**Kick-off: robot vacuum and mop**

A large appliance manufacturer wants us to supply a robot vacuum and mop under its label, to work with the docking station it already builds. Its buyers have low sofas and many door thresholds. We plan 50,000 a year. The factory cost aim is 95 euros without the station. The price is reopened every year, so we need bought parts that several makers offer.

The robot must:
- pass under furniture 95 mm off the floor, and between chair legs 370 mm apart (bristles may bend)
- weigh at most 3.7 kg empty
- cross 15 mm thresholds and travel at 0.25 m/s or more
- map rooms, stop at stairs, and press furniture with no more than 5 N
- have a fan rated at 6 kPa, and hold 300 ml of dirt (up to 0.3 kg) and 50 ml of water
- run 4.4 hours at its lowest setting, drawing 17 W from a 14.4 V battery
- clean hard floors and short carpet, in dust and damp, an hour a day for three years
- let the user clean the main brush, bin, filter and mop cloths without tools.

The station's interfaces are fixed. Heights are from the floor, and the robot backs in:
- two charging contacts, 34 mm apart and 58 mm up, 20 V, 1 A
- a water nozzle 54.5 mm left of centre, 68 mm up, with a drip tray below
- an infrared beacon on the centre line, 70 mm up
- a suction mouth at the robot's left flank, 57.5 mm behind its middle and 40.5 mm up, for a passage of at least 25 x 16 mm.

We mould plastics and assemble appliances by hand. Our largest press closes with 400 tonnes, and we cannot grind hardened shafts.

---

**What the floor asks of the machine**

At the mass limit, with dirt and water aboard, the robot weighs about 40 N. A 15 mm threshold is the hardest load on the drive. With a 34 mm wheel radius, the edge lies √(34² − 19²) = 28 mm ahead of the axle. If the wheels carry three quarters of the weight, each needs 15 N × 0.028 m = 0.42 N m. The run time fixes the energy: 17 W × 4.4 h = 75 Wh.

I choose a round body, 330 mm across and 86 mm high, with the wheels on its middle line so that it turns on the spot. That leaves 20 mm each side between the chair legs.

**Seeing the room without a turret**

A lidar turret on the lid sees all round. Its head is 13.5 mm high and needs a cap of about 2.5 mm, so a 95 mm machine keeps 79 mm for the body. The bin would lose 7 mm of height and fall from about 357 to 297 ml, under the target. The turret would also meet furniture above the bumper.

So the lidar sits inside, behind a slot from 67.5 to 77 mm high. Placed 122 mm ahead of the middle, it sees about 220 degrees past the slot's ends. Four 2 mm steel posts stand between the slot's floor and the deck. The price is a blind sector of about 140 degrees behind.

**Packing the disc**

Eight 18650 cells, four in series and two in parallel, give 14.4 V × 5.2 Ah = 75 Wh. Laid flat, four abreast, they would be about 76 mm deep, but only about 70 mm lies between the caster's well and the roller's bay. Stacked two by two, the pack is 135 x 38 x 38 mm and fits, with the main board above it.

The bin stands right behind the roller and lifts out under the lid. A bin drawn out of the rear would have to lie over the mop motors, whose tops are 49 mm up. That leaves 31 mm of height under the deck, and the fan and tank would lose their places.

**Wheels that climb and drop**

A brushed 370 motor drives each wheel through 12:48, 12:48 and 12:44 teeth, or 58.7:1. At 5,000 rpm the wheel turns at 85 rpm, which is 0.30 m/s. Two stages, 16:1, would give under 0.2 N m at the same current.

The driver limits the motor to 0.7 A. At about 0.019 N m/A and a third lost in the gears, that is 0.5 N m at the wheel. The last teeth then carry 0.5 / 0.0154 = 32 N on a 4.4 mm face, roughly 35 MPa. A full stall would about double that, hence the limit. PA6 and acetal gears alternate, so that no gear runs on its own material.

The gear case is also the swing arm, and lets the wheel drop 27 mm. A 13 N spring with a 35 mm lever gives 13 × 35 / 69 = 6.6 N at the tyre. That is below the standing load of the empty robot, estimated at 8 N, so the arm rests on its upper stop and the ride height stays fixed.

The underside is only 10 mm up, so a threshold has to lift the nose. Two skids lead it onto the caster's cup, a 31 degree cone that works whichever way the caster has swivelled. Three more skids guard the roller's mouth.

**Brush, air and dirt**

The 40 x 160 mm roller needs about 0.05 N m, a drag of 2.5 N at its fins. A 385 motor at 8,000 rpm drives it through one gear stage and a toothed belt, 7.5:1 in all, at 1,070 rpm. At that speed the motor gives 0.05 × (1 − 8000/9500) × 7.5 = 0.06 N m before losses. The housing floats on pivots, so the roller follows the floor. A thin rubber lip seals its throat to the bin.

Air passes through the bin, a pleated filter and a bought 40 W blower, and leaves at the right rear. At the station, suction lifts two rubber flaps and empties the bin through a duct to the left flank.

**Two turning cloths and no lift**

Two bought worm gear motors turn 110 mm pads in opposite directions. A 2.4 N spring at a mean radius of 31 mm, with friction of 1, asks 0.075 N m. The motors give 0.12 N m. Lifting the pads over carpet would take further actuators, and the 95 euro aim rules them out.

The pads' edges turn up at 28 degrees to ride over thresholds. Only the inner 94 mm lies flat, so a straight pass leaves an 18 mm strip between the pads for the next lane to cover.

**A bumper that feels a chair leg**

The bumper moves back 3 mm and sways 1.5 mm on pegs in diamond slots, so two switches can tell left from right. Two steel leaves press it out, with an estimated 1 N where the switches make. The switches add 0.5 N each, which makes 2 N.

**Tools and metal at 50,000 a year**

This volume pays for injection moulds. Most mouldings are ABS with walls near 2 mm and 0.6 degree of draft. The chassis covers about 78,000 mm². At 35 MPa it needs about 280 tonnes, within our press. The left and right gear cases need a mould each, but one gear cover serves both. The tank is welded PP.

Wheel axles and the roller's drive shaft are cold-headed and run in sintered bushes. The caster stem is hardened against knocks. Since we cannot grind it, it gets 0.1 mm of play where the others have 0.03 mm.

**Leads, assembly and service**

Leads to the rear run in channels beside the bin well, with slack at the wheel arms and the roller frame. The upper shell's two leads have service loops, so they are plugged in with the shell held 100 mm above its seat.

The caster, roller module, wheel arms, mop drives, fan, tank and main board go into the chassis first. The shell follows, then the bumper, held by its lower rim and six screws. The battery goes in from below under a cover with five screws. To change it, the side brush comes off first.

**Check against the brief**

- Furniture and chair legs: met, 86 mm high and 330 mm across.
- Mass: met on an estimate of 3.3 kg, to be weighed.
- Thresholds: torque suffices, 0.5 against 0.42 N m. Grip on a 15 mm edge and the pads' way over it are to be tested. Friction alone would have to reach 28 / 19 = 1.5, more than rubber gives, so 16 grooves, 6 mm wide and 3 mm deep, run straight across each tyre. The lug above a groove sets its tip 6 × 19 / 34, or about 3 mm, in over the threshold. Staggered rows would keep a straight edge out of the grooves.
- Speed: met, 0.30 m/s.
- Mapping: to be tested. The robot is blind to the rear. A quad-core processor on the main board works out the maps, for which the small controller that runs the motors would probably be too weak. Its 2 W bring the load on the 5 V supply to 8.8 W at most, of 10 W.
- Stairs: missed as drawn, and to be tested once the front sensors have moved. The front sensors lie 126 mm ahead of the axle, or 0.4 s, but only 5 mm ahead of the caster's roller. Those beside the wheels give only 0.12 s. At a friction of 0.5 the robot stops in 0.30² / (2 × 0.5 × 9.81) = 9 mm at best, so the caster rolls over the edge: the front sensors must move toward the nose, as far as braking tests ask, and the slot floor's screw posts, 14 mm ahead of them, must make way. The chassis's flat floor ends there too, and the bumper's leaves and the obstacle sensor's posts stand beyond it, so the nose has to be laid out anew round the sensors. The model below has neither this move nor the mop holders' catch yet, and both hold up its release.
- Touch force: met in a slow touch, where about 2 N trips the switches. At 0.30 m/s the 3 mm of travel are used up in 0.01 s, so anything that the sensors miss gets a harder knock. That is to be tested. Stopping 4 kg in 3 mm takes 4 × 0.30² / (2 × 0.003) = 60 N, so the controller slows the robot to 0.05 m/s before whatever it sees, where the same sum gives 1.7 N. The buyer has to say whether the 5 N covers other knocks.
- Suction: met as the blower's rating, 6 kPa. Suction at the floor is to be tested.
- Dirt: met as gross volume, 172 × 50 × 41.5 mm = 357 ml under the filter. How much goes in before dirt blocks the inlet's flap is to be tested. Spread level, 300 ml stands 35 mm deep, and the inlet's top edge is at 25 mm. If the air doesn't pack it aside, the bin and its inlet must be laid out anew: moving the inlet up isn't enough, for it is 15 mm high and only 6.5 mm stays free between that level and the filter.
- Water: met, about 2,700 mm² × 23.5 mm, or 60 ml up to the overflow.
- Battery and run time: 14.4 V is met. 75 Wh gives 4.4 h at 17 W, with nothing spare for ageing: the buyer has to say whether an old pack must reach it too, which would take cells of higher capacity. The 17 W isn't shown. At full speed the roller takes 5.6 W and the mops 2.8 W at their shafts, and processor, lidar and obstacle sensor up to 3.8 W. The 4.8 W left won't cover the motors' losses, wheels, side brush and fan, so the lowest setting must slow the roller and mops. Its draw has to be worked out, then tested.
- Hard floor and carpet: missed in a single run. With the mops on, the robot keeps off carpet, and each holder comes off by a screw. A catch released by hand must replace that screw, so that carpet gets a run of its own. It has to be worked out how the catch fits the holder's 7.6 mm hole, holds against the 2.4 N spring and a threshold's tug, and keeps the spring from dropping out. With the holders off, nothing bears behind the wheels, so it must be checked that a full bin does not lift the caster.
- Three years' duty: to be tested, above all the brushed motors. Dust and damp: not shown. Drains and a splash sheet are drawn, but whether the main board needs a coating has to be worked out.
- Cleaning without tools: met. The roller's guard and the bin's cover unlatch, and the pads peel off. The side brush needs a screwdriver.
- Station: met. The contacts, refill port, receiver and emptying port lie at the given places. Under the outer flap's tongue, 16.4 mm of the emptying passage's height remain. The bin's own outlet is 25 mm wide, for 24 mm would miss the passage by 1 mm. That leaves the 27 mm flap 1 mm of lap on each side. Whether the fan's suction draws the soft flap into the hole is to be tested.
- Cost: not costed. Brushed motors, bought gear motors, standard cells and fixed-height mops serve it. Quotes are needed before release, and second makers whose gear motors, blower and sensor modules fit the same mounts, which isn't shown yet.

design.py (build123d, millimetres) builds the pieces and their assembly, and ends with product, the parts list, where each made piece names the folder of its shop programs. Its other words: bodies: what moves as one, the first standing still; joins: how the copies of a body hold; joints: a tree, each at 0 in the pose drawn; stops: copies that meet at the end of a range; couples: gears, screws, belts and cables; followers: pushed along until they touch; rolls: how it runs on the floor; springs: their two ends; cables: drawn only; order: each copy with the way it comes from, and how far; show: about six seconds of the product at work; along: threaded on before the wire is fixed; bends: pressed aside as the other moves; limbs: a latch, tab or flap that bends as part of its piece; yearly: how many are made in a year; spec: the ratings, loads, sizes and flows of such a product; drives: what moves each axis; tools: tool points with their payload. Part 1 of 4:

FILE: design.py
"""Slim robot vacuum and mop with a recessed lidar. It looks along -y; its own left is +x."""
import math
from collections import namedtuple
from functools import cache

from build123d import *


Motor = namedtuple("Motor", "d length boss shaft reach thread hole_y")

WALL = 2
DRAFT = 0.6
PLAY = 0.2  # between mouldings
SIDES = (1, -1)  # left, right
BIG_SCREW, BIG_PILOT = (2.9, 9.5), 2.3
SMALL_SCREW, SWITCH_SCREW, SMALL_PILOT = (2.2, 6.5), (2.2, 12), 1.75
POST_R, TALL_POST_R, TALL = 3.2, 4.6, 36  # posts that end higher than TALL are cored from below
BUSH_D, SHAFT_D, SHAFT_PLAY, STEM_PLAY = 8, 4, 0.03, 0.1  # sintered bush 4 x 8; the hardened caster stem is not ground
PRESS, ABS_PRESS, PIN_PRESS = 0.08, 0.05, 0.03  # bushes, and knurls in acetal or PA6; knurls in ABS; pins that are grooved, or shut in at both ends
BUSH_SEAT, KNURL_D = BUSH_D - PRESS, 3.6  # a shaft's knurled end is stepped down, to pass through its bush
MAGNET_D, MAGNET_H = 6, 2

# Skin
HEIGHT, BODY_R = 86, 165
FOOT_R, TOP_R = 163.2, 161.6  # the side wall at its foot and at its top
FOOT_IN_R, TOP_IN_R = 161, 159.7
BOTTOM_Z, BOTTOM_R = 10, 140
FLOOR_Z, FLOOR_R, FLANGE_Z, DISH_R = 12, 141, 22, 147.5
THICK_WALL = 2.5  # chassis floor and lid
FLOOR_TOP, FLANGE_TOP, REAR_WALL_TOP = FLOOR_Z + THICK_WALL, FLANGE_Z + WALL, 35
FRONT_FLANGE_R, REAR_FLANGE_R = 155.5, 160.6
DECK_Z, DECK_TOP, DECK_FRONT_R = 80, 82, 156.5
SKIRT_Y = -5.5  # the rear wall begins here
LID_FRONT_R, LID_SHOULDER_Y = 145.8, -17
LID_MAGNETS = [(110, -45), (-110, -45), (0, 147)]
LID_GRIP_ANGLE, GRIP_W, GRIP_Z = 115, 26, 74  # finger recesses under the lid's edge and before the bin's handle
KEY_Y, KEY_PITCH, KEY_PAD = -77, 17, (64, 18)
KEY_BOARD, KEY_BOARD_Z, KEY_SCREW_X, KEY_SWITCH_H = (86, 22), 73, 38.5, 5

# Bumper
BUMPER_TRAVEL, BUMPER_Z, BUMPER_TOP, LIP_R = 3, FLANGE_Z - PLAY, 84.8, 149
BUMPER_END_Y = SKIRT_Y - BUMPER_TRAVEL - 1
BUMPER_INSIDE = [(FOOT_IN_R, BUMPER_Z), (160.8, 32), (160.5, 33), (160.5, 58), (TOP_IN_R, 60), (TOP_IN_R, DECK_TOP + PLAY), (LIP_R, DECK_TOP + 1.4)]  # r, z
RIDGE_TOP, BAND_TOP, PANEL_TOP, PANEL_X, BAND_X = 30, 44, 60, 50, 72
SLOT_Z, SLOT_TOP, SLOT_ANGLE = 67.5, 77, 67
FRONT_WINDOW, FRONT_WINDOW_Z, LENS_X, LENS_D = (66, 21.5, 6), 44, 21, 17
SIDE_WINDOW, SIDE_WINDOW_Y, SIDE_WINDOW_Z = (47, 28, 3), -53, 48.5
PANE_SEAT_R = 161.4
RIM_Z, RIM_ANGLES, RIM_SCREW_R, RIM_BOSS_TOP = 18.8, (-70, -40, -8, 8, 40, 70), 159.3, 29.5
PEG_X, PEG_Y, PEG_R, SWAY = 150.5, -23, 1.7, BUMPER_TRAVEL / 2  # diamond slots centre the bumper and let it give to either side
LEAF_Y, LEAF_Z, LEAF_SCREW_X = -149.4, 28, 10
LEAF_T, LEAF_W, LEAF_ROOT, LEAF_BLADE, LEAF_ANGLE, LEAF_BEND_R = 0.35, 7, (-5, 8), 34.55, 4, 3
BUMP_SWITCH_ANGLE, BUMP_SWITCH_R, BUMP_SWITCH_Z = 27, 152, 34
SWITCH_PITCH, SWITCH_TAGS, SWITCH_TIP, SWITCH_T, PLUNGER_X = 6.5, 5.08, 8, 5.8, -1.5  # long-stroke subminiature switch 12.8 x 6.5 x 5.8
SWITCH_STROKE, DROP_PRESS = 2.8, 1.8  # it makes after 0.8

# Lidar and its slot
LIDAR_Y, LIDAR_R, LIDAR_Z, LIDAR_HEAD_Z = -122, 21, 55, 65
LIDAR_EARS = [(s * 28.5, y) for s in SIDES for y in (-128, -112)]
SLOT_FLOOR_Z, SLOT_FLOOR_R, SLOT_WALL = 65, 156.4, [(146, -58), (26, -96)]
SLOT_POSTS = [(s * x, y) for s in SIDES for x, y in ((36, -142), (63, -141))]
SLOT_WELLS, SLOT_WELL_Z = [(s * x, y) for s in SIDES for x, y in ((43.5, -140), (117, -88))], 59
SLOT_HATCH = (131, -73)
EYE_Y, EYE_Z, EYE_EARS = -152.5, 35.5, [(s * 25, -139.5) for s in SIDES]  # obstacle module
WALL_EYE = (-147.8, -12, 40)  # the wall sensor's screw

# Drive wheels
WHEEL_R, WHEEL_W, RIM_R, TREADS = 34, 18, 29.5, 16
CASE_X, CASE_DEPTH, WHEEL_GAP = 122, 14, 1
PIVOT_Y, PIVOT_Z, DROP = -69, FLANGE_TOP, 22
PIVOT_PIN_X, PIVOT_PIN_L, PIVOT_BOSS = 97.75, 36, (-20.75, 8.25)
PINION, SHIFT = 12, 0.3
FINE, FINE_TEETH, COARSE, COARSE_TEETH = 0.5, 48, 0.7, 44
SECOND_AT = -COARSE * (PINION + COARSE_TEETH) / 2
FIRST_AT = SECOND_AT - FINE * (PINION + FINE_TEETH) / 2
MOTOR_AT = FIRST_AT - FINE * (PINION + FINE_TEETH) / 2
WHEEL_RATIO = (FINE_TEETH / PINION) ** 2 * COARSE_TEETH / PINION
FIRST_U, SECOND_U, OUTPUT_U = 2.4, 5.7, 9.2  # the three planes of gears, from the case's back
MOTOR_370, MOTOR_385 = Motor(24.4, 31, 6.4, 2, 10.5, 3, 8.5), Motor(27.7, 37.8, 10, 2.3, 12, 2.5, 8)
SHAFT_FLAT, PINION_W, GEAR_BORE = 0.5, 4.5, 2.12
GEAR_PIN_U, GEAR_PIN_L, FIRST_SEAT_U = 0.9, 16, 3.9
CASE_SCREWS = [(15.4, -15.4), (15.4, 15.4), (-27, 15.4), (-27, -15.4)]
EAR_ARM, EAR_LEAN, BAR_R, PEG_L, NOSE_T = 35, -6, 2.2, 7.8, 1.5
HOOD_PLAN = [(101, 37), (101, -76.5), (130.5, -76.5), (130.5, -69), (140.5, -59), (140.5, 37)]
MOTOR_BAY = (82, 106, -64, -34.3)
HOOD_ROOF, BAY_ROOF, DOME_ROOF, DOME_X = 53, 47.2, 70, CASE_X + 0.8
HOOD_EARS = [(90, -71), (121, 43.5), (131.5, 43.5)]
SPRING_X, SPRING_POST_Y, WHEEL_SPRING_D, WHEEL_SPRING_WIRE = 127.5, 34, 6, 0.8
DROP_SWITCH_X = 110.5

# Caster
CASTER_Y, CASTER_R, CASTER_W, TRAIL = -127, 12, 20, 6
CASTER_WELL_R, CASTER_WELL_Z, FORK_Z = 19.5, 33, 25
CASTER_CONE = [(7.4, 4), (CASTER_WELL_R - 1.3, 10.6)]  # r, z: the cup is a ramp of 31 degrees whichever way it has swivelled
CASTER_AXLE_D, CASTER_AXLE_L, CLIP_MOUTH, CLIP_W, CLIP_TOP = 3, 28, 2.5, 5.8, 17  # the roller and its axle pull out by hand

# Skids, as y and z, that lead a 17 mm threshold under the nose, onto the caster's cup, and under the roller
SKID_W, SKID_GUSSET_W, NOSE_SKID_X, ROLLER_SKID_X = 2.6, 18, 25, 55
NOSE_SKID = [(-134, BOTTOM_Z), (-144, BOTTOM_Z), (-148, FLOOR_Z), (-159, 17.5), (-159, 18.4), (-143.4, 18.4), (-139.2, FLOOR_Z), (-134, FLOOR_Z)]
ROLLER_SKID = [(-55, BOTTOM_Z), (-41.5, 6), (-38, 6), (-37.5, BOTTOM_Z)]

# Main roller
ROLLER_Y, ROLLER_R, ROLLER_L, ROLLER_END_X = -7, 20, 160, 75.4
FINS, FIN_L, FIN_TWIST, SLEEVE_R, CORE_R = 8, ROLLER_L - 3, 110, 14.2, 13
FRAME_PIVOT_Y, FRAME_ARM_X, FLOAT, FLOAT_STOP_Z = -53, 71.5, 5.8, 78.25
SINK, SINK_STOP_Y = 1.6, -38  # the fins carry the frame, so many degrees over its lower stop
MOUTH_Z, TUNNEL_R, TUNNEL_X = 7, 21.5, (-91, 77.2)
GEAR_CASE_X, GEAR_CASE_LEAN, GEAR_CASE_DEPTH = 77, 12, 15.6
BELT_PITCH, BELT_TEETH, BELT_W, BELT_U, BELT_SPAN = 2, 55, 6, 7.4, 28.28  # GT2 belt, 110 long
BIG_PULLEY, SMALL_PULLEY, ROLLER_GEAR_TEETH, PULLEY_PIN_U, PULLEY_PIN_L = 36, 16, 40, 0.6, 16
ROLLER_MOTOR_AT = BELT_SPAN + FINE * (PINION + ROLLER_GEAR_TEETH) / 2
ROLLER_RATIO = ROLLER_GEAR_TEETH / PINION * BIG_PULLEY / SMALL_PULLEY
ROLLER_COVER_SCREWS = [(20.5, 11.7), (20.5, -11.7), (52.4, 0)]
DRIVE_AF, DRIVE_L, CAP_W, CAP_L, ROLLER_PIN_L = 6, 4.4, 14, 8.6, 14
ROLLER_BAY_X = 98.8  # leaves the roller room to slide off its hexagon
THROAT, THROAT_Z, THROAT_Y = (70, 15), 34, 18.5
LIP_W, LIP_T, LIP_PRESS = 8, 0.8, 0.5  # the throat seal's lip stays round the bin's inlet over the whole float
LATCH_X, LATCH_W, GUARD_Z = 44, 8, 5

# Side brush
BRUSH, BRUSH_HUB_R, BRUSH_Z, BRUSH_SEAT_Z = (-101, -96), 11.5, 6.5, 9.4
BRUSH_ARMS, BRUSH_ARM_L, BRUSH_REACH, BRUSH_DIP = (222, 272), 38, 80, 5.7  # the tufts are heat-set to hang 20 lower, and lie as the floor bends them
BRUSH_NUB, BRUSH_NUB_Z = (-54, -123), 8.3  # keeps the tufts off the cliff sensor's window
BRUSH_MOTOR_TURN, BRUSH_MOTOR_Z, BRUSH_EARS = -41, 32, [(14, 9.5), (14, -9.5), (38, 14)]

# Mops and water
MOP_X, MOP_Y, PAD_R, PAD_T = 56, 94, 55, 3
PAD_FLAT_R, PAD_BEVEL, PAD_TOP = 47, 28, 7.5  # the pad's edge turns up, and rides over a threshold
SPLINE_R, SPLINE_CORE_R, SPLINE_W = 4.8, 2.7, 2.4  # four greased ribs drive the holder, and let it slide under torque
MOP_FLOAT, MOP_SINK = 3, 1.5  # over and under a level floor
HOLDER_Z, MOP_COLLAR_Z, MOP_EARS = PAD_T + 1.5, 20, [(-16, 0), (14.5, 8), (14.5, -8)]
MOP_SPRING_D, MOP_SPRING_WIRE = 14.5, 0.7
NOZZLE_OFF, NOZZLE_TOP = 18, 20
TANK_PLAN, TANK_Z, TANK_TOP = [(47, 83), (112, 83), (112, 104), (88, 128), (62, 143), (47, 143)], 50, 79
TANK_EARS, TANK_OUTLET, REFILL = [(41, 136), (120, 98)], (58, 127), (54.5, 68)
OVERFLOW, OVERFLOW_Z, OVERFLOW_D, SPIGOT_L = (72, 118), 75.5, 2.6, 6  # vents the tank, and passes an overfill down to the station's tray
DRAINS = [(s * x, y) for s in SIDES for x, y in ((17, 124), (48, 126), (97, 88))]
PUMP_Y, PUMP_Z, PUMP_EARS = 117, 22, [(0, 95), (14, 138)]

# Bin and air path
BIN_X, BIN_Y, BIN_Z, SHELF_Z, BIN_TOP = 88, (24, 78), 14.5, 64, 77
BIN_MID = sum(BIN_Y) / 2
BIN_OPENING = (-BIN_X - 3.5, BIN_X + 3.5, BIN_Y[0] - 3.5, BIN_Y[1] + 2, 4)
WELL_TOP, FILTER, FILTER_H = 66, (110, 34), 9.5
FOAM_T, FOAM_GAP = 3, 2.1  # a gasket, free and squeezed
DOOR_HINGE_Y, DOOR_LATCH_X, DOOR_LATCH_Z, HANDLE_Z = 74, 62, 32, 73
DOOR_LATCH_Y, DOOR_LATCH_W, DOOR_LATCH_T, DOOR_HOOK_W, THUMB_TAB = 23.1, 16, 2.25, 8, 3.8  # it lets go at 5 to 8 N
DOOR_RIM, DOOR_RIM_Z, SHEET_T = (4 - BIN_X, BIN_X - 4, BIN_Y[0] + 4, BIN_Y[1] - 4, 2.5), 19.5, 0.5
INLET_FLAP, INLET_FLAP_Z, BIN_FOOT = (THROAT[0] + 6, 25), 36.5, 0.8
COVER_LATCH_X, COVER_LATCH_Z, COVER_LUG, BIN_MAGNET = 45, 68.4, 27.15, (-60, 28.7, 73.9)  # the lugs' tips, from the bin's middle
FAN_Y, FAN_R, FAN_Z, FAN_TOP, FAN_INLET_R, FAN_FEET_R = 117, 34, 35, 63.5, 14, 27
DUCT_Y, DUCT_Z, DUCT_PORT, DUCT_EAR = 79.5, 66.3, (62, 9.6), (39.5, 118)
EXHAUST_Y, EXHAUST_Z, EXHAUST, EXHAUST_EAR = 140, 49, (20, 22), (-68, 123)
EXHAUST_LINING = (44, 16)  # foam on the duct's long wall, which leaves the passage open
EMPTY_Y, EMPTY_Z, EMPTY_PORT, EMPTY_EAR = 57.5, 40.5, (29, 19), (148, 35)
EMPTY_ROOF, EMPTY_FLOOR, EMPTY_SILL, EMPTY_RAMP = EMPTY_Z + EMPTY_PORT[1] / 2, EMPTY_Z - EMPTY_PORT[1] / 2, 18, (95, 118)  # the duct climbs from the bin's floor
OUTLET, OUTLET_Z = (25, 22), 31.5
FLAP, FLAP_X, FLAP_Z, FLAP_BUTTONS, BUTTON_D = (27, 30, 0.8), BIN_X - 1, (EMPTY_SILL + EMPTY_ROOF) / 2, [(7, 12), (-7, 12)], 2.4
DUCT_END_R, FAN_SEAL_T = 159.8, 4

# Electrics
BATTERY, BATTERY_Y, POCKET_Z = (135, 38, 38), -82, 52
POCKET = (0, BATTERY_Y, BATTERY[0] + 1.4, BATTERY[1] + 1.8, 3)
BOARD, BOARD_Y, BOARD_Z, BOARD_T = (166, 57), -69.5, 57, 1.6
BOARD_POSTS = [(s * x, y) for s in SIDES for x, y in ((78.5, -84), (56, -52))]
BATTERY_LEAD_X = -14
SOCKETS = {  # on the board's edges: edge, place along it, series (JST or Molex), pins
    "roller": ("rear", 33, "PH", 2), "left rear": ("rear", 21.5, "GH", 6), "top": ("rear", 6, "GH", 10), "battery": ("rear", BATTERY_LEAD_X, "Micro-Fit", 5),
    "fan": ("rear", -33, "PH", 6), "right rear": ("rear", -53, "GH", 8), "dock": ("rear", -66, "PH", 2),
    "left wheel": ("left", -65, "PH", 8), "right wheel": ("right", -65, "PH", 8), "left flank": ("left", -49.3, "GH", 4), "right flank": ("right", -49.3, "GH", 5),
    "obstacle": ("front", 37, "GH", 4), "left front": ("front", 50, "GH", 6), "lidar": ("front", -37, "GH", 4), "right front": ("front", -50, "GH", 6), "side brush": ("front", -64, "PH", 2),
}
EDGES = {"rear": (0, 1), "front": (0, -1), "left": (1, 0), "right": (-1, 0)}
KEY_SOCKETS = {"main board": 9, "bin sensor": -8, "dock receiver": -18, "speaker": -28}  # x, on the key board's rear edge
SOCKET_Z, BATTERY_LEAD_Z = 61, 45
PLUG_BAY, PACK_SOCKET = (0, -54, 50, 24), (8, -57.5, 34)  # the pack's socket faces down, with a finger's room to each side
CHANNEL_X, CHANNEL_Y, COMB_Y, COMB_X, CLIP_YS = 96, 13, 44, 98.6, (38, 70)  # the harness's channels round the bin well
CLIFFS, CLIFF = [(s * x, y) for x, y in ((44, -126), (116, 58)) for s in SIDES], (14, 8)
FLANK_CLIFF, FLANK_Z = (147, -35.5), FLANGE_Z + THICK_WALL  # ahead and outboard of each wheel
CARPET, CARPET_R = (84, -101), 8
SPEAKER_ANGLE, SPEAKER_Z, SPEAKER_SEAT_R, SPEAKER_LEAN, SPEAKER_R = 43, 63, 159.2, 1.3, 14  # on the rear wall, from the tail toward the right
CONTACT_X, CONTACT_Y, CONTACT_Z, CONTACT = 17, 160.6, 58, (8, 18, 0.4, 5)  # width, height, strip, legs
DOCK_EYE_Z, BIN_SENSOR = 70, (BIN_MAGNET[0], 16.8)  # 7 mT there, on the axis of the bin's magnet
COVER_SCREWS, COVER_SEAT_Z = [(s * x, y) for s in SIDES for x, y in ((44, -110.5), (36, -47))] + [(66, -113)], 12.6
SHELL_POSTS, SHELL_POST_Z = [(150, 14), (-150, 14), (123, 83), (-123, 83), (30, 149), (-88, 118)], 60
ROOF_POSTS, ROOF_POST_Z = [(s * 60, -76.5) for s in SIDES], 75


# Outlines and drafted features

def ahead(r, angle):
    """The point at radius r, so many degrees from the nose toward +x."""
    return r * math.sin(math.radians(angle)), -r * math.cos(math.radians(angle))


def outline(points, r=1.5, grow=0):
    turn = sum(a[0] * b[1] - a[1] * b[0] for a, b in zip(points, points[1:] + points[:1]))
    with BuildSketch() as sketch:
        Polygon(*(points if turn > 0 else points[::-1]), align=None)
        if r:
            fillet(sketch.vertices(), r)
        if grow:
            offset(amount=grow)
    return sketch.face()


def rect(x0, x1, y0, y1, r=1.5, grow=0):
    x0, x1, y0, y1 = min(x0, x1) - grow, max(x0, x1) + grow, min(y0, y1) - grow, max(y0, y1) + grow
    return outline([(x0, y0), (x1, y0), (x1, y1), (x0, y1)], r + grow if r else 0)


def panel(x, y, w, h, r=1.5, grow=0):
    return rect(x - w / 2, x + w / 2, y - h / 2, y + h / 2, r, grow)


def hull(*circles, grow=0):
    """The outline of a band stretched round circles (x, y, r), given anticlockwise."""
    pairs = zip(circles, circles[1:] + circles[:1])
    normals = [math.atan2(b[1] - a[1], b[0] - a[0]) - math.acos((a[2] - b[2]) / math.dist(a[:2], b[:2])) for a, b in pairs]
    edges = []
    for k, circle in enumerate(circles):
        on = lambda c, t: (c[0] + (c[2] + grow) * math.cos(t), c[1] + (c[2] + grow) * math.sin(t))
        start, end = normals[k - 1], normals[k]
        edges.append(Edge.make_three_point_arc(on(circle, start), on(circle, start + (end - start) % math.tau / 2), on(circle, end)))
        edges.append(Edge.make_line(on(circle, end), on(circles[(k + 1) % len(circles)], end)))
    return Face(Wire(edges))


def hexagon(across, sides=6):
    with BuildSketch() as sketch:
        RegularPolygon(across / 2, sides, major_radius=False)
    return sketch.face()


def drafted(face, z0, z1, draft=DRAFT, on=Plane.XY):
    """The outline as it is at z0, narrowing toward z1."""
    way = (0, 0, abs(z1 - z0))
    solid = Solid.extrude_taper(face, way, draft) if draft else Solid.extrude(face, way)
    return (solid if z1 > z0 else solid.mirror(Plane.XY)).moved(on.location * Pos(0, 0, z0))


def pad(face, z0, z1, draft=DRAFT, on=Plane.XY, mode=Mode.ADD):
    add(drafted(face, z0, z1, draft, on), mode=mode)


def pocket(face, z0, z1, draft=DRAFT, on=Plane.XY):
    pad(face, z0, z1, draft, on, Mode.SUBTRACT)


def pins(spots, r, z0, z1, draft=DRAFT, on=Plane.XY):
    """Round features of radius r at z0, narrowing toward z1."""
    high = abs(z1 - z0)
    planes = [Plane((x, y, z0), z_dir=(0, 0, z1 - z0)) for x, y in spots]
    narrow = r - high * math.tan(math.radians(draft))
    return [(Solid.make_cone(r, narrow, high, p) if draft else Solid.make_cylinder(r, high, p)).moved(on.location) for p in planes]


def boss(spots, r, z0, z1, draft=DRAFT, on=Plane.XY):
    add(pins(spots, r, z0, z1, draft, on))


def bore(spots, d, z0, z1, draft=0, on=Plane.XY):
    add(pins(spots, d / 2, z0, z1, draft, on), mode=Mode.SUBTRACT)


def spigot(spots, r, root, tip):
    """A hose spigot, with a bead that strips from the mould."""
    down_it = lambda u: tip + math.copysign(u, root - tip)
    profile = [(0, root), (r, root), (r - 0.05, down_it(3)), (r + 0.12, down_it(2)), (r - 0.25, tip), (0, tip)]
    add([Solid.revolve(section(profile), 360, Axis.Z).moved(Pos(x, y)) for x, y in spots])


def block(x0, x1, y0, y1, z0, z1, mode=Mode.ADD):
    pad(rect(x0, x1, y0, y1, 0), z0, z1, 0, mode=mode)


def section(profile, start=0):
    """An (r, z) profile, upright at that angle from +x."""
    return outline(profile, 0).moved(Rot(0, 0, start) * Plane.XZ.location)


def turned(profile, mode=Mode.ADD, start=0, arc=360):
    revolve(section(profile, start), Axis.Z, arc, mode=mode)


def ring(r0, r1, z0, z1, mode=Mode.ADD):
    turned([(r0, z0), (r1, z0), (r1, z1), (r0, z1)], mode)


def ribs(count, r0, r1, thick, z0, z1):
    with PolarLocations(0, count):
        add(drafted(rect(r0, r1, -thick / 2, thick / 2, 0), z0, z1))


def mirrored(points):
    return [(s * x, y) for s in SIDES for x, y in points]


def carried(place, points):
    return [tuple((place * Pos(x, y)).position)[:2] for x, y in points]


def wall_r(z, foot=FOOT_R, top=TOP_R):
    return foot + (top - foot) * (z - FLANGE_Z) / (DECK_TOP - FLANGE_Z)


def dish_top(r):
    """The height of the chassis floor at radius r."""
    return min(max(FLOOR_TOP + (r - FLOOR_R + 1) * (FLANGE_Z - FLOOR_Z) / (DISH_R - FLOOR_R), FLOOR_TOP), FLANGE_TOP)


def teeth(module, count, shift, phase=0):
    """An involute gear of 20 degrees with a tooth on +x, or a gap if phase is a half."""
    pressure, pitch = math.radians(20), module * count / 2
    base, tip, root = pitch * math.cos(pressure), pitch + module * (1 + shift), pitch - module * (1.25 - shift)
    involute = lambda angle: math.tan(angle) - angle
    thick = module * (math.pi / 2 + 2 * shift * math.tan(pressure) - 0.08)
    half = lambda r: thick / 2 / pitch + involute(pressure) - involute(math.acos(min(base / r, 1)))
    radii, edges = (root, (root + tip) / 2, tip), []
    for k in range(count):
        spot = lambda r, side, n=k: (r * math.cos(t := (n + phase) * math.tau / count + side * half(r)), r * math.sin(t))
        edges += [Edge.make_three_point_arc(*(spot(r, -1) for r in radii)), Edge.make_line(spot(tip, -1), spot(tip, 1)),
                  Edge.make_three_point_arc(*(spot(r, 1) for r in radii[::-1])), Edge.make_line(spot(root, 1), spot(root, -1, k + 1))]
    return Face(Wire(edges))


# Places that follow from the sizes
CENTRE = [(0, 0)]
FRONT = Plane((0, 0, 0), x_dir=(1, 0, 0), z_dir=(0, -1, 0))  # sketch x, z; builds toward the nose
ACROSS = Plane.YZ  # sketch y, z; builds toward +x
FLIP = Rot(180, 0, 0)
BRUSH_MOTOR = Pos(*BRUSH, BRUSH_MOTOR_Z) * Rot(0, 0, BRUSH_MOTOR_TURN)
MOPS = [Pos(s * MOP_X, MOP_Y) * Rot(0, 0, 90 - 90 * s) for s in SIDES]
MOP_SCREWS = [spot for mop in MOPS for spot in carried(mop, MOP_EARS)]
NOZZLES = mirrored([(MOP_X, MOP_Y + NOZZLE_OFF)])
FAN_FEET = carried(Pos(0, FAN_Y), [ahead(FAN_FEET_R, a) for a in (-60, 60, 180)])
BUMP_SWITCHES = [Pos(*ahead(BUMP_SWITCH_R, s * BUMP_SWITCH_ANGLE), BUMP_SWITCH_Z) * Rot(0, 0, 180 + s * BUMP_SWITCH_ANGLE) for s in SIDES]
SWITCH_HOLES = [(-SWITCH_PITCH / 2, 0), (SWITCH_PITCH / 2, 0)]
RIM_SCREWS = [ahead(RIM_SCREW_R, a) for a in RIM_ANGLES]
EAR_Y, EAR_Z = PIVOT_Y + EAR_ARM * math.sin(math.radians(EAR_LEAN)), PIVOT_Z + EAR_ARM * math.cos(math.radians(EAR_LEAN))
DROP_STOP_Y = PIVOT_Y + EAR_ARM * math.sin(math.radians(EAR_LEAN + DROP)) + BAR_R
DROP_SWITCH_Y = DROP_STOP_Y + SWITCH_TIP - DROP_PRESS
DROP_SWITCHES = [Pos(s * DROP_SWITCH_X, DROP_SWITCH_Y, HOOD_ROOF + WALL) * Rot(0, 0, 180) for s in SIDES]
WHEEL_SPRING_L = SPRING_POST_Y - EAR_Y - 2 * BAR_R
CASES = [Plane((s * CASE_X, 0, WHEEL_R), x_dir=(0, s, 0), z_dir=(s, 0, 0)).location for s in SIDES]
GEAR_CASE = Plane((GEAR_CASE_X, ROLLER_Y, ROLLER_R), x_dir=(0, -math.sin(math.radians(GEAR_CASE_LEAN)), math.cos(math.radians(GEAR_CASE_LEAN))), z_dir=(1, 0, 0))
ROLLER = Plane((ROLLER_END_X - ROLLER_L, ROLLER_Y, ROLLER_R), x_dir=GEAR_CASE.x_dir, z_dir=(1, 0, 0)).location
CAP_X = ROLLER_END_X - ROLLER_L - 0.6
BRUSH_ARM_PLANES = [Plane(Rot(0, 0, a) * Pos(0, 0, BRUSH_Z + 2.5) * Rot(0, BRUSH_DIP, 0)) for a in BRUSH_ARMS]
BIN_LEAN = math.tan(math.radians(DRAFT))
INLET_FLAP_Y, INLET_FLAP_ROOT = BIN_Y[0] + 1.8 + (INLET_FLAP_Z - BIN_Z) * BIN_LEAN, THROAT_Z + THROAT[1] / 2 + 1
SPEAKER = Rot(0, 0, SPEAKER_ANGLE) * Pos(0, SPEAKER_SEAT_R, SPEAKER_Z) * Rot(SPEAKER_LEAN - 90, 0, 0)


def socket_mouth(name):
    """The middle of a socket's mouth on the main board's edge, and the way that it faces."""
    edge, along = SOCKETS[name][:2]
    x, y = EDGES[edge]
    return ((x * BOARD[0] / 2, along) if x else (along, BOARD_Y + y * BOARD[1] / 2)), (x, y)


# Chassis and covers

def chassis_posts():
    """Each screw post and the height of its top."""
    groups = [(mirrored(HOOD_EARS), FLANGE_TOP), (COVER_SCREWS, FLANGE_TOP), (MOP_SCREWS, FLANGE_TOP), (PUMP_EARS, PUMP_Z), (FAN_FEET, FAN_Z - 2),
              (carried(BRUSH_MOTOR, BRUSH_EARS), BRUSH_MOTOR_Z), (EYE_EARS, EYE_Z), ([EMPTY_EAR], EMPTY_ROOF),
              ([EXHAUST_EAR], EXHAUST_Z - EXHAUST[1] / 2 - WALL), ([WALL_EYE[:2]], WALL_EYE[2]), (LIDAR_EARS, LIDAR_Z), (BOARD_POSTS, BOARD_Z),
              (SLOT_WELLS, SLOT_WELL_Z), (SHELL_POSTS, SHELL_POST_Z), (TANK_EARS, TANK_Z), (mirrored([DUCT_EAR]), DUCT_Z)]
    return [(spot, top) for spots, top in groups for spot in spots]


def chassis_ribs():
    """Stiffening ribs on the floor: both ends and the top."""
    across = [((x, BATTERY_Y + 21), (x, -34), 30) for x in (-18, 0, 18)]
    front = [(BOARD_POSTS[1], (BOARD_POSTS[1][0], -33), 19), (BOARD_POSTS[0], (69.5, BOARD_POSTS[0][1]), 40), (LIDAR_EARS[1], LIDAR_EARS[0], 30), (LIDAR_EARS[1], (LIDAR_EARS[1][0], -103), 30)]
    rear = [((30, BIN_Y[1] + 2), (30, 143), 21), ((84, BIN_Y[1] + 2), (84, 119), 21)]
    return across + [((s * a[0], a[1]), (s * b[0], b[1]), top) for s in SIDES for a, b, top in front + rear]


def under_dish(rise):
    """All that lies under the chassis floor, reaching so far into it."""
    profile = [(0, -20), (200, -20), (200, FLANGE_Z + rise), (DISH_R - rise / 2, FLANGE_Z + rise), (FLOOR_R - rise / 2, FLOOR_Z + rise), (0, FLOOR_Z + rise)]
    return Solid.revolve(section(profile), 360, Axis.Z)


def plug_bay(grow=0):
    return panel(*PLUG_BAY, 1.5, grow)


def battery_pocket():
    return drafted(panel(*POCKET), FLOOR_Z, POCKET_Z).fuse(drafted(plug_bay(), FLOOR_Z, POCKET_Z))


def flank_cliff(s, r, grow=0):
    return panel(s * FLANK_CLIFF[0], FLANK_CLIFF[1], *CLIFF[::-1], r, grow)


def leaf_pilots():
    return pins([(s * LEAF_SCREW_X, LEAF_Z) for s in SIDES], SMALL_PILOT / 2, -LEAF_Y - 6.6, 200, 0, FRONT)


@cache
def make_chassis():
    foot, posts, caster, mops = FLOOR_Z + 0.5, chassis_posts(), [(0, CASTER_Y)], mirrored([(MOP_X, MOP_Y)])
    well = (-BIN_X, BIN_X, *BIN_Y, 4)
    roller_bays = [(-ROLLER_BAY_X, ROLLER_BAY_X, -32, 20.5), (-50, 50, -35.5, 22)]
    plans = [[(s * x, y) for x, y in HOOD_PLAN] for s in SIDES]
    bays = [(s * MOTOR_BAY[0], s * MOTOR_BAY[1], *MOTOR_BAY[2:]) for s in SIDES]
    with BuildPart() as chassis:
        # bin well, battery pocket, caster well, brush and mop domes
        pad(rect(*well, grow=3.2), foot, WELL_TOP)
        pad(panel(*POCKET, WALL), foot, POCKET_Z + WALL)
        pad(plug_bay(WALL), foot, POCKET_Z + WALL)
        boss(caster, CASTER_WELL_R + WALL, foot, CASTER_WELL_Z + WALL)
        boss(caster, BUSH_D / 2 + WALL, CASTER_WELL_Z, CASTER_WELL_Z + 9.5)
        pad(rect(-15, 15, LEAF_Y - 0.12, LEAF_Y + 9), foot, LEAF_Z + 4)
        boss([BRUSH], BRUSH_HUB_R + 1 + WALL, foot, FLANGE_TOP)
        boss(mops, 11, foot, FLANGE_TOP)
        boss(COVER_SCREWS, 6.8, foot, COVER_SEAT_Z + 2 * WALL)
        # collars round the wheels and the roller, with the saddles of their pivots
        add([drafted(rect(*bay, grow=WALL), foot, 19) for bay in roller_bays])
        for s, plan, bay in zip(SIDES, plans, bays):
            add([drafted(outline(plan, 3, WALL + 0.1), foot, FLANGE_TOP), drafted(rect(*bay, 3, WALL + 0.1), foot, FLANGE_TOP),
                 drafted(rect(s * (PIVOT_PIN_X - WALL), s * (PIVOT_PIN_X + PIVOT_PIN_L + WALL), PIVOT_Y - 4, PIVOT_Y + 4), foot, FLANGE_TOP),
                 drafted(rect(s * (FRAME_ARM_X + 2.3), s * 83, FRAME_PIVOT_Y - 4.5, FRAME_PIVOT_Y + 4.5), foot, FLANGE_TOP),
                 drafted(panel(s * FRAME_ARM_X, SINK_STOP_Y - 1, 8, WALL, 0.5), foot, PIVOT_Z - 4 - (SINK_STOP_Y - FRAME_PIVOT_Y) * math.tan(math.radians(SINK)))])
        add([drafted(hull((*a, 0.75), (*b, 0.75)), foot, top) for a, b, top in chassis_ribs()])
        pad(rect(-BIN_X, -COMB_X - 2.8, COMB_Y - 1.4, COMB_Y + 1.4, 0), foot, WELL_TOP - 1)  # fork that holds the harness beside the well
        pocket(rect(-BIN_X - 3.4, -COMB_X, COMB_Y - 2, COMB_Y + 2, 0), WELL_TOP, 53.5)
        pocket(rect(*well, grow=1.15), WELL_TOP, foot)
        pocket(rect(*well, grow=2), WELL_TOP, WELL_TOP - 2.5, 22)  # lead-in
        # ribs that hold the bin's foot against its seals
        add([drafted(panel(x, BIN_Y[1] + 1.1, WALL, WALL, 0), foot, 26) for x in (-40, 40)])
        pad(panel(-BIN_X - 1.1, EMPTY_Y, WALL, WALL, 0), foot, 26)
        # sensor seats, water nozzles, screw posts
        add([drafted(panel(*spot, *CLIFF, 1, 1.6), foot, FLOOR_TOP + 3) for spot in CLIFFS])
        boss([CARPET], CARPET_R + 1.6, foot, FLOOR_TOP + 3)
        spigot(NOZZLES, 1.8, foot, NOZZLE_TOP)
        spigot([OVERFLOW], 2.5, foot, NOZZLE_TOP)
        add([post for spot, top in posts for post in pins([spot], TALL_POST_R if top > TALL else POST_R, foot, top)])
        for place in BUMP_SWITCHES:
            pad(rect(-7, 7, -2.4, 1.2, 0.5), foot - BUMP_SWITCH_Z, 0, on=Plane(place))
            boss(SWITCH_HOLES[:1], 1.08, 0, 3, 0, Plane(place))
            boss(SWITCH_HOLES[1:], 2.2, foot - BUMP_SWITCH_Z, 0, on=Plane(place))
            bore(SWITCH_HOLES[1:], SMALL_PILOT, 0, -8, DRAFT, Plane(place))
        add(under_dish(1), mode=Mode.SUBTRACT)
        # the dish and its flange
        turned([(0, FLOOR_Z), (FLOOR_R, FLOOR_Z), (DISH_R, FLANGE_Z), (DISH_R, FLANGE_TOP), (DISH_R - 1.1, FLANGE_TOP), (FLOOR_R - 1.1, FLOOR_TOP), (0, FLOOR_TOP)])
        with BuildSketch(Plane.XY.offset(FLANGE_Z)):
            Circle(REAR_FLANGE_R)
            add(rect(-200, 200, SKIRT_Y, 200, 0), mode=Mode.INTERSECT)
            with Locations((0, BUMPER_TRAVEL)):
                Circle(FRONT_FLANGE_R)
            Circle(DISH_R - 0.5, mode=Mode.SUBTRACT)
            add([rect(s * 150, s * (PEG_X + 5), PEG_Y - 4, SKIRT_Y + 1) for s in SIDES])
        extrude(amount=WALL)
        turned([(REAR_FLANGE_R - WALL, FLANGE_TOP), (REAR_FLANGE_R, FLANGE_TOP), (REAR_FLANGE_R - PLAY, REAR_WALL_TOP), (REAR_FLANGE_R - 1.8, REAR_WALL_TOP)], start=-1, arc=182)
        add([drafted(rect(s * 157.5, s * 165, -5, 1, 0), REAR_WALL_TOP + 1, FLANGE_TOP) for s in SIDES], mode=Mode.SUBTRACT)
        for s in SIDES:  # seats of the cliff sensors that guard the wheels
            (x, y), (long, wide) = FLANK_CLIFF, CLIFF
            pad(rect(s * (x - wide / 2), s * (x + wide / 2 + 1.6), y - long / 2 - 1.6, y + long / 2 + 1.6, 2), FLANGE_Z, FLANK_Z + 3)
            pocket(rect(s * (x - wide), s * (x + wide / 2), y - long / 2, y + long / 2, 1), FLANK_Z, FLANK_Z + 3, 0)
            pocket(flank_cliff(s, 2.5, -1.5), FLANGE_Z - 2, FLANK_Z, 0)
        # from below
        add(battery_pocket(), mode=Mode.SUBTRACT)
        add([drafted(rect(s * (FRAME_ARM_X + 4), s * 80.2, FRAME_PIVOT_Y - 2.7, FRAME_PIVOT_Y + 2.7, 0), FLOOR_Z, PIVOT_Z - 4.2) for s in SIDES], mode=Mode.SUBTRACT)
        bore(caster, 2 * CASTER_WELL_R, FLOOR_Z, CASTER_WELL_Z, DRAFT)
        bore(caster, BUSH_SEAT, CASTER_WELL_Z, CASTER_WELL_Z + 7.5)
        bore(caster, SHAFT_D + 0.4, CASTER_WELL_Z, CASTER_WELL_Z + 10)
        bore([BRUSH], 2 * BRUSH_HUB_R + 2, FLOOR_Z, FLANGE_Z, DRAFT)
        bore(mops, 18, FLOOR_Z, FLANGE_Z, DRAFT)
        bore([BRUSH, *mops], 15, FLANGE_Z, FLANGE_TOP)
        bore(COVER_SCREWS, 9.8, FLOOR_Z, COVER_SEAT_Z + WALL)
        add([core for spot, top in posts if top > TALL for core in pins([spot], TALL_POST_R - 1.8, FLOOR_Z, top - 9)], mode=Mode.SUBTRACT)
        # from above
        add([pilot for spot, top in posts for pilot in pins([spot], BIG_PILOT / 2 + 0.05, top, top - 10 if top > TALL or spot in COVER_SCREWS else max(top - 13, dish_top(math.hypot(*spot) + 1) - 0.5))], mode=Mode.SUBTRACT)
        for s, plan, bay in zip(SIDES, plans, bays):
            add([drafted(outline(plan, 3), FLANGE_TOP, FLOOR_Z - 1), drafted(rect(*bay, 3), FLANGE_TOP, FLOOR_Z - 1)], mode=Mode.SUBTRACT)
            bore([(PIVOT_Y, PIVOT_Z)], 3, s * (PIVOT_PIN_X - 0.1), s * (PIVOT_PIN_X + PIVOT_PIN_L + 0.1), on=ACROSS)
            bore([(FRAME_PIVOT_Y, PIVOT_Z)], 2 * BAR_R + PLAY, s * FRAME_ARM_X, s * 80, on=ACROSS)
            diamond = (0, 0), (SWAY, SWAY), (0, BUMPER_TRAVEL), (-SWAY, SWAY)
            pocket(hull(*[(s * PEG_X + x, PEG_Y + y, PEG_R + 0.03) for x, y in diamond]), FLANGE_Z, FLANGE_TOP, 0)
        pocket(rect(*roller_bays[0]), 20, FLOOR_Z - 1)
        pocket(rect(*roller_bays[1], grow=0.2), 31, FLOOR_Z - 1)
        pocket(rect(-50.8, DOOR_LATCH_X + DOOR_LATCH_W / 2 + 3.5, 17, BIN_Y[0] + 3), WELL_TOP + 1, FLOOR_TOP)  # throat and door latch
        pocket(panel(BIN_X + 1.5, EMPTY_Y, 9, EMPTY_PORT[0] + 2 * FOAM_T + 1.4), WELL_TOP + 1, FLOOR_TOP)  # emptying duct
        pocket(panel(BODY_R - 15, EMPTY_Y, 30, EMPTY_PORT[0] + 2 * WALL + 0.2), REAR_WALL_TOP + 1, EMPTY_FLOOR - WALL)
        add([drafted(panel(*spot, *CLIFF, 1), FLOOR_TOP, FLOOR_TOP + 3, 0) for spot in CLIFFS], mode=Mode.SUBTRACT)
        add([drafted(panel(*spot, *CLIFF, 2.5, -1.5), FLOOR_Z, FLOOR_TOP, 0) for spot in CLIFFS], mode=Mode.SUBTRACT)
        bore([CARPET], 2 * CARPET_R + 0.1, FLOOR_TOP, FLOOR_TOP + 3)
        bore([CARPET], 2 * CARPET_R - 4, FLOOR_Z, FLOOR_TOP)
        bore(NOZZLES, 1.6, FLOOR_Z, NOZZLE_TOP)
        bore([OVERFLOW], OVERFLOW_D, FLOOR_Z, NOZZLE_TOP)
        bore(DRAINS, 3, FLOOR_Z, FLOOR_TOP)
        pocket(panel(BATTERY_LEAD_X, PLUG_BAY[1] + 9, 12, 16), POCKET_Z + WALL, BATTERY_LEAD_Z - 4)  # battery lead
        add(leaf_pilots(), mode=Mode.SUBTRACT)
    return chassis.part


def skid_room(x, root, tip):
    return drafted(panel(x, 0, SKID_W, 400, 0), root, tip)


def skid(profile, x, root, tip):
    """A rib of that side view, drafted from the height root toward tip."""
    return drafted(outline(profile, 0), x - SKID_W, x + SKID_W, 0, ACROSS) & skid_room(x, root, tip)


def skid_gusset():
    """A flat triangle, as thick as the cover, that carries a nose skid's side load into it."""
    half, root, tip = SKID_GUSSET_W / 2, NOSE_SKID[0][0], NOSE_SKID[2][0]
    return drafted(outline([(-half, root), (0, tip), (half, root)], 0), FLOOR_Z, BOTTOM_Z) & drafted(outline(NOSE_SKID, 0), -half, half, 0, ACROSS)


@cache
def make_bottom_cover():
    with BuildPart() as cover:
        turned([(0, BOTTOM_Z), (BOTTOM_R - 1, BOTTOM_Z), (BOTTOM_R + 0.5, FLOOR_Z), (0, FLOOR_Z)])
        pocket(outline([(-160, -78), (-99, -78), (-99, -37), (99, -37), (99, -78), (160, -78), (160, 160), (-160, 160)], 3), BOTTOM_Z, FLOOR_Z, 0)
        with Locations(mirrored([(NOSE_SKID_X, 0)])):
            add(skid_gusset())
        boss(COVER_SCREWS, 4.7, FLOOR_Z, COVER_SEAT_Z + WALL, 0)
        bore(COVER_SCREWS, 6.2, BOTTOM_Z, COVER_SEAT_Z)
        bore(COVER_SCREWS, 3.2, COVER_SEAT_Z, COVER_SEAT_Z + WALL)
        bore([(0, CASTER_Y)], 2 * CASTER_WELL_R, BOTTOM_Z, FLOOR_Z)
        bore([BRUSH], 2 * BRUSH_HUB_R + 3, BOTTOM_Z, FLOOR_Z)
        bore([CARPET], 2 * CARPET_R - 3, BOTTOM_Z, FLOOR_Z)
        for spot in CLIFFS[:2]:
            pocket(panel(*spot, *CLIFF, 2.5, -1), BOTTOM_Z, FLOOR_Z, 0)
        pocket(panel(0, -76, 90, 40, 3), BOTTOM_Z, BOTTOM_Z + 0.3, 0)  # field for the rating label
        boss([BRUSH_NUB], 3.5, BOTTOM_Z, BRUSH_NUB_Z, 40)
        add([skid(NOSE_SKID, s * NOSE_SKID_X, BOTTOM_Z, FLANGE_Z) for s in SIDES] + [skid(ROLLER_SKID, k * ROLLER_SKID_X, BOTTOM_Z, 0) for k in (-1, 0, 1)])
    return cover.part


def rear_ports():
    """What is open in the rear wall: vents, speaker grille, refill port, dock receiver, and the contacts' seats and slots."""
    wide, high, strip, _ = CONTACT
    vents = [drafted(panel(-72, EXHAUST_Z + 3.6 * k, 30, 1.8, 0.8), -130, -200, 0, FRONT) for k in range(-3, 4)]
    vents += [drafted(panel(SPEAKER.position.X, SPEAKER_Z + 3.6 * k, 13, 2, 0.8), -104, -200, 0, FRONT) for k in range(-2, 3)]
    holes = pins([REFILL, (0, DOCK_EYE_Z)], 4, -145, -200, 0, FRONT)
    contacts = [drafted(panel(s * CONTACT_X, CONTACT_Z, wide + 1, high + 1, 1), -CONTACT_Y, -200, 0, FRONT).fuse(
        *[drafted(panel(s * CONTACT_X, CONTACT_Z + k * (high - strip) / 2, wide, strip, 0), -155, -170, 0, FRONT) for k in (1, -1)],
        *[drafted(panel(s * CONTACT_X, CONTACT_Z + k * (high / 2 - 0.8), wide, 1.6, 0), 0.7 - CONTACT_Y, -170, 0, FRONT) for k in (1, -1)]) for s in SIDES]
    return vents + holes + contacts


def emptying_port():
    return drafted(panel(EMPTY_Y, EMPTY_Z, *EMPTY_PORT, 2, 2.4), 135, 200, 0, ACROSS)


def latch_bay(grow=0):
    """Lets the thumb tab of the bin's door pass through the deck."""
    return rect(DOOR_LATCH_X - DOOR_LATCH_W / 2 - 1, DOOR_LATCH_X + DOOR_LATCH_W / 2 + 1, 16.4, BIN_Y[0], 1.5, grow)


def bin_way():
    return drafted(rect(*BIN_OPENING), DECK_TOP, WELL_TOP + PLAY).fuse(drafted(latch_bay(), DECK_TOP, WELL_TOP + PLAY))


def lid_grips(r, grow=0):
    return [panel(0, -TOP_R - 2, GRIP_W, 21, r, grow).rotate(Axis.Z, s * LID_GRIP_ANGLE) for s in SIDES]

@cache
def make_upper_shell():
    opening, keys = BIN_OPENING, [(s * KEY_SCREW_X, KEY_Y) for s in SIDES]
    with BuildPart() as shell:
        add([drafted(grip, DECK_Z, GRIP_Z - 1.7) for grip in lid_grips(3, 1.7)])  # behind the finger recesses
        ring(TOP_IN_R + 1, 200, GRIP_Z - 2, DECK_TOP, Mode.SUBTRACT)
        turned([(FOOT_IN_R, FLANGE_Z), (FOOT_R, FLANGE_Z), (TOP_R, DECK_TOP), (0, DECK_TOP), (0, DECK_Z), (TOP_IN_R, DECK_Z)], start=-90)
        pad(rect(-200, 200, SKIRT_Y - 0.7, 200), FLANGE_Z - 1, DECK_TOP + 1, mode=Mode.INTERSECT)
        ring(0, DECK_FRONT_R, DECK_Z, DECK_TOP)
        pad(rect(*opening, grow=1.7), DECK_Z, WELL_TOP + PLAY)  # collar round the bin
        pad(latch_bay(1.7), DECK_Z, WELL_TOP + PLAY)
        pad(panel(0, opening[2] - 8, GRIP_W + 4, 18, 1.5), DECK_Z, GRIP_Z - 1.7)
        add([drafted(rect(x0, x1, y - 1.5, y + 1.5, 0), DECK_Z, 68.5) for y in CLIP_YS for x0, x1 in ((opening[0] - 1, 1.3 - CHANNEL_X), (-CHANNEL_X - 1.3, -CHANNEL_X - 2.9))])  # clips of the shell's leads
        boss(SHELL_POSTS, 4.9, DECK_Z, SHELL_POST_Z)
        boss(ROOF_POSTS, 4.9, DECK_Z, ROOF_POST_Z)
        boss(keys, 2.5, DECK_Z, KEY_BOARD_Z + BOARD_T)
        boss(LID_MAGNETS, MAGNET_D / 2 + 1.5, DECK_Z, DECK_Z - 1.3)
        seat = [(SPEAKER_SEAT_R + (SPEAKER_Z - z) * math.tan(math.radians(SPEAKER_LEAN)), z) for z in (DECK_Z, SPEAKER_Z - SPEAKER_R - 1.5)]
        pad(outline(seat + [(r + 1.5, z) for r, z in seat[::-1]], 0), -18, 18, 0, ACROSS.rotated((0, 0, SPEAKER_ANGLE)))  # the speaker's flat
        add([drafted(panel(s * SPRING_X, SPRING_POST_Y, 1.6, 8, 0), DECK_Z, HOOD_ROOF + WALL + 8.4) for s in SIDES])  # keep the springs' hooks on
        add([drafted(panel(x, -20, 1.2, 82, 0), DECK_Z, DECK_Z - 5) for x in (-80, -40, -15, 15)])  # ribs
        add([drafted(panel(s * 127, y, 50, 1.2, 0), DECK_Z, DECK_Z - 5) for s in SIDES for y in (-40, -10, 34)])
        pad(panel(GEAR_CASE_X + 3, -20, 1.4, 20, 0), DECK_Z, FLOAT_STOP_Z, 0)  # stops the roller's float
        add(bin_way(), mode=Mode.SUBTRACT)
        pocket(panel(0, opening[2] - 5, GRIP_W, 20, 3), DECK_TOP, GRIP_Z)  # finger scoop before the bin's handle
        add([drafted(grip, DECK_TOP, GRIP_Z) for grip in lid_grips(3)], mode=Mode.SUBTRACT)
        for s in SIDES:  # ramps that lead the bin into its well
            ramp = [(-0.5, WELL_TOP + PLAY), (2.3, WELL_TOP + PLAY), (2.25, WELL_TOP + 0.7), (-0.5, WELL_TOP + 5)]
            pad(outline([(opening[2] + u, z) for u, z in ramp], 0), s * 78, s * 80, 0, ACROSS)
            add([drafted(outline([(s * (opening[1] - u), z) for u, z in ramp], 0), -y, -y - WALL, 0, FRONT) for y in (BIN_Y[0] + 4, BIN_Y[1] - 6)])
        pocket(rect(*opening, grow=0.8), DECK_TOP, DECK_TOP - 1.5, 30)  # lead-in
        pocket(panel(0, BIN_Y[1] + 3, DUCT_PORT[0] + 2 * WALL + 1, 8), WELL_TOP, DECK_Z)
        bore(SHELL_POSTS, 6.6, DECK_TOP, SHELL_POST_Z + WALL, DRAFT)
        bore(ROOF_POSTS, 6.6, DECK_TOP, ROOF_POST_Z + WALL, DRAFT)
        bore(SHELL_POSTS, 3.2, SHELL_POST_Z, SHELL_POST_Z + WALL)
        bore(ROOF_POSTS, 3.2, ROOF_POST_Z, ROOF_POST_Z + WALL)
        bore(keys, SMALL_PILOT, KEY_BOARD_Z + BOARD_T, DECK_Z + 0.5)
        bore(LID_MAGNETS, MAGNET_D + 0.1, DECK_TOP, DECK_TOP - MAGNET_H)
        bore(SLOT_POSTS, 2.1, DECK_Z, DECK_Z + 1.1)
        pocket(panel(0, KEY_Y, *KEY_PAD, 8.9, PLAY), DECK_Z, DECK_TOP, 0)
        add([*rear_ports(), emptying_port()], mode=Mode.SUBTRACT)
    return shell.part


def lid_plan(grow=0):
    with BuildSketch() as plan:
        Circle(TOP_R + grow)
        shoulder = [(170, SKIRT_Y + 6), (LID_FRONT_R - 6, LID_SHOULDER_Y - 4)]
        add(outline([(x, y - grow * 1.2) for x, y in [(170, 170), *shoulder, *mirrored(shoulder)[:1:-1], (-170, 170)]], 0), mode=Mode.INTERSECT)
        Circle(LID_FRONT_R + grow)
        fillet(plan.vertices().filter_by(lambda v: abs(v.X) > 100 and v.Y < -1), 3)
    return plan.face()


def finger_notches():  # their ends lean, for the mould's halves shut on them
    return [drafted(grip, DECK_TOP, HEIGHT - THICK_WALL, 10) for grip in lid_grips(0)]


@cache
def make_lid():
    with BuildPart() as lid:
        pad(lid_plan(), DECK_TOP, HEIGHT, 1.5)
        fillet(lid.edges().group_by(Axis.Z)[-1], 1.5)
        pocket(lid_plan(-THICK_WALL), DECK_TOP, HEIGHT - THICK_WALL, 0)
        boss(LID_MAGNETS, MAGNET_D / 2 + 1.2, HEIGHT - THICK_WALL, DECK_TOP, 0)
        bore(LID_MAGNETS, MAGNET_D + 0.1, DECK_TOP, DECK_TOP + MAGNET_H)
        add([drafted(panel(0, y, 2 * x, 1.3, 0), HEIGHT - THICK_WALL, DECK_TOP, 0) for x, y in ((95, -102), (135, -30), (125, 92))])  # ribs
        add(finger_notches(), mode=Mode.SUBTRACT)
        pocket(panel(0, KEY_Y, *KEY_PAD, 8.9, PLAY), HEIGHT - THICK_WALL, HEIGHT, 0)
    return lid.part


@cache
def make_key_pad():
    keys, foot = [(k * KEY_PITCH, KEY_Y) for k in (-1, 0, 1)], KEY_BOARD_Z + BOARD_T
    with BuildPart() as key_pad:
        pad(panel(0, KEY_Y, *KEY_PAD, 8.9), foot, HEIGHT, 0)
        pad(panel(0, KEY_Y, *KEY_PAD, 8.9, 1.5), DECK_Z - 1.2, DECK_Z, 0)
        pocket(panel(0, KEY_Y, *KEY_PAD, 8.9, -1.5), foot, HEIGHT - 1.4, 0)
        boss(keys, 1.8, HEIGHT - 1, foot + KEY_SWITCH_H + 0.25)
        bore(keys, 11, HEIGHT, HEIGHT - 0.3)  # finger dimples
    return key_pad.part


@cache
def make_slot_floor():
    top = SLOT_FLOOR_Z + WALL
    line = [(160, SLOT_WALL[0][1] + 4.4), SLOT_WALL[1]]
    line += mirrored(line)[:1:-1]
    behind = lambda shift: [(x, y + shift) for x, y in line]
    with BuildPart() as floor:
        pad(outline([(160, -170), *behind(13), (-160, -170)], 0), SLOT_FLOOR_Z, top, 0)
        pad(outline(line + behind(WALL)[::-1], 0), top, DECK_Z)
        turned([(0, 50), (SLOT_FLOOR_R + 0.2, 50), (SLOT_FLOOR_R - 0.2, DECK_TOP), (0, DECK_TOP)], Mode.INTERSECT, start=90)
        boss(SLOT_WELLS, 5.7, SLOT_FLOOR_Z, SLOT_WELL_Z)
        boss(SLOT_POSTS, 2.2, SLOT_FLOOR_Z, SLOT_FLOOR_Z - 1.2)
        boss(ROOF_POSTS, POST_R, top, ROOF_POST_Z)
        bore(ROOF_POSTS, BIG_PILOT, ROOF_POST_Z, top - 0.5)
        bore(SLOT_WELLS, 8.2, top, SLOT_WELL_Z + WALL, DRAFT)
        bore(SLOT_WELLS, 3.2, SLOT_WELL_Z, SLOT_WELL_Z + WALL)
        bore([(0, LIDAR_Y)], 2 * LIDAR_R + 2, SLOT_FLOOR_Z, top)
        bore(SLOT_POSTS, 2 - PIN_PRESS, SLOT_FLOOR_Z, top)
        for s in SIDES:  # ribbed hatches at the slot's ends
            hatch = Plane(Pos(s * SLOT_HATCH[0], SLOT_HATCH[1]) * Rot(0, 0, s * 60))
            pocket(panel(0, 0, 15, 8), top, top - 0.6, 0, hatch)
            add([drafted(panel(x, 0, WALL, 6, 0.5), SLOT_FLOOR_Z, top, 0, hatch) for x in (-4.5, 0, 4.5)], mode=Mode.SUBTRACT)
    return floor.part


@cache
def make_splash_sheet():
    with BuildPart() as sheet:
        pad(outline([(-26, -93.4), (26, -93.4), (46, -87), (46, -55), (-46, -55), (-46, -87)], 2), 0, 0.5, 0)
    return sheet.part


# Bumper

def window(front, grow=0):
    """The prism of the front or the side window, from behind the wall outward."""
    if front:
        return drafted(panel(0, FRONT_WINDOW_Z, *FRONT_WINDOW, grow), 150, 200, 0, FRONT)
    return drafted(panel(SIDE_WINDOW_Y, SIDE_WINDOW_Z, *SIDE_WINDOW, grow), -135, -200, 0, ACROSS)


def window_cut(front):
    """A window's opening and the rebate for its pane."""
    return window(front).cut(Solid.make_cylinder(PANE_SEAT_R, HEIGHT)).fuse(window(front, -1.2))


def lidar_slot():
    profile = [(TOP_IN_R - 1, SLOT_Z), (TOP_IN_R + 0.8, SLOT_Z), (200, SLOT_Z - 12), (200, SLOT_TOP + 3), (TOP_IN_R - 1, SLOT_TOP - 0.2)]
    half = TOP_R * math.sin(math.radians(SLOT_ANGLE))
    plan = outline([(-half - 4, -210), (half + 4, -210), (half, -50), (-half, -50)], 0)
    return Solid.revolve(section(profile, 180), 180, Axis.Z) & drafted(plan, 50, HEIGHT, 0)


def over_bosses():
    """The room in the bumper over its screw bosses."""
    profile = [(0, RIM_BOSS_TOP - 1), (156, RIM_BOSS_TOP - 1), (wall_r(RIM_BOSS_TOP, FOOT_IN_R, TOP_IN_R) + 0.5, RIM_BOSS_TOP + 0.5), (TOP_IN_R + 0.5, BUMPER_TOP - 1), (0, BUMPER_TOP - 1)]
    return Solid.revolve(section(profile), 360, Axis.Z)


@cache
def make_bumper():
    band = [(-170, 25), (170, 25), (170, BAND_TOP), (BAND_X, BAND_TOP), (PANEL_X, PANEL_TOP), (-PANEL_X, PANEL_TOP), (-BAND_X, BAND_TOP), (-170, BAND_TOP)]
    with BuildSketch() as band_outline:
        add(outline(band, 0))
        fillet(band_outline.vertices().filter_by(lambda v: abs(v.X) < 100), 25)
    with BuildSketch(Plane.XZ) as wall:
        Polygon((BODY_R - 0.6, BUMPER_Z), (BODY_R, BUMPER_Z + 1), (BODY_R - 0.2, RIDGE_TOP - 0.6), (wall_r(RIDGE_TOP), RIDGE_TOP + 0.8),
                (wall_r(BUMPER_TOP), BUMPER_TOP), (LIP_R, BUMPER_TOP), *BUMPER_INSIDE[::-1], align=None)
        fillet(wall.vertices().group_by(Axis.Y)[-1].sort_by(Axis.X)[-1], 1.5)
    ends = [(170, BUMPER_END_Y), (TOP_IN_R, BUMPER_END_Y), (LIP_R - 5, LID_SHOULDER_Y - 5.5)]
    with BuildPart() as bumper:
        boss(RIM_SCREWS, 2.5, BUMPER_Z, RIM_BOSS_TOP + 1, -DRAFT)
        add(over_bosses(), mode=Mode.SUBTRACT)
        with BuildPart():
            turned([(PANE_SEAT_R, 26), (wall_r(26) + 1, 26), (wall_r(PANEL_TOP) + 0.5, PANEL_TOP + 1), (PANE_SEAT_R, PANEL_TOP + 1)], start=180, arc=180)
            pad(band_outline.face(), 0, 200, 0, FRONT, Mode.INTERSECT)
        revolve(wall.sketch, Axis.Z, -180)
        pad(outline([(170, -170), *ends, *mirrored(ends)[:2:-1], (-170, -170)], 0), BUMPER_Z, HEIGHT, mode=Mode.INTERSECT)
        add([lidar_slot(), window_cut(True), window_cut(False)], mode=Mode.SUBTRACT)
        bore(RIM_SCREWS, SMALL_PILOT, BUMPER_Z, BUMPER_Z + 5.9, DRAFT)
    return bumper.part


@cache
def make_front_window():
    with BuildPart() as pane:
        add(window(True, -0.1))
        turned([(PANE_SEAT_R, 30), (wall_r(30) + 0.7, 30), (wall_r(60) + 0.6, 60), (PANE_SEAT_R, 60)], Mode.INTERSECT)
        for s in SIDES:  # flats in front of the two line lasers
            bore([(0, FRONT_WINDOW_Z)], LENS_D, wall_r(FRONT_WINDOW_Z) + 0.1, 170, -15, Plane(Rot(0, 0, s * math.degrees(LENS_X / TOP_R)) * FRONT.location))
    return pane.part


@cache
def make_side_window():
    with BuildPart() as pane:
        add(window(False, -0.1))
        turned([(PANE_SEAT_R, 30), (wall_r(30) + 0.4, 30), (wall_r(66) + 0.6, 66), (PANE_SEAT_R, 66)], Mode.INTERSECT)
    return pane.part
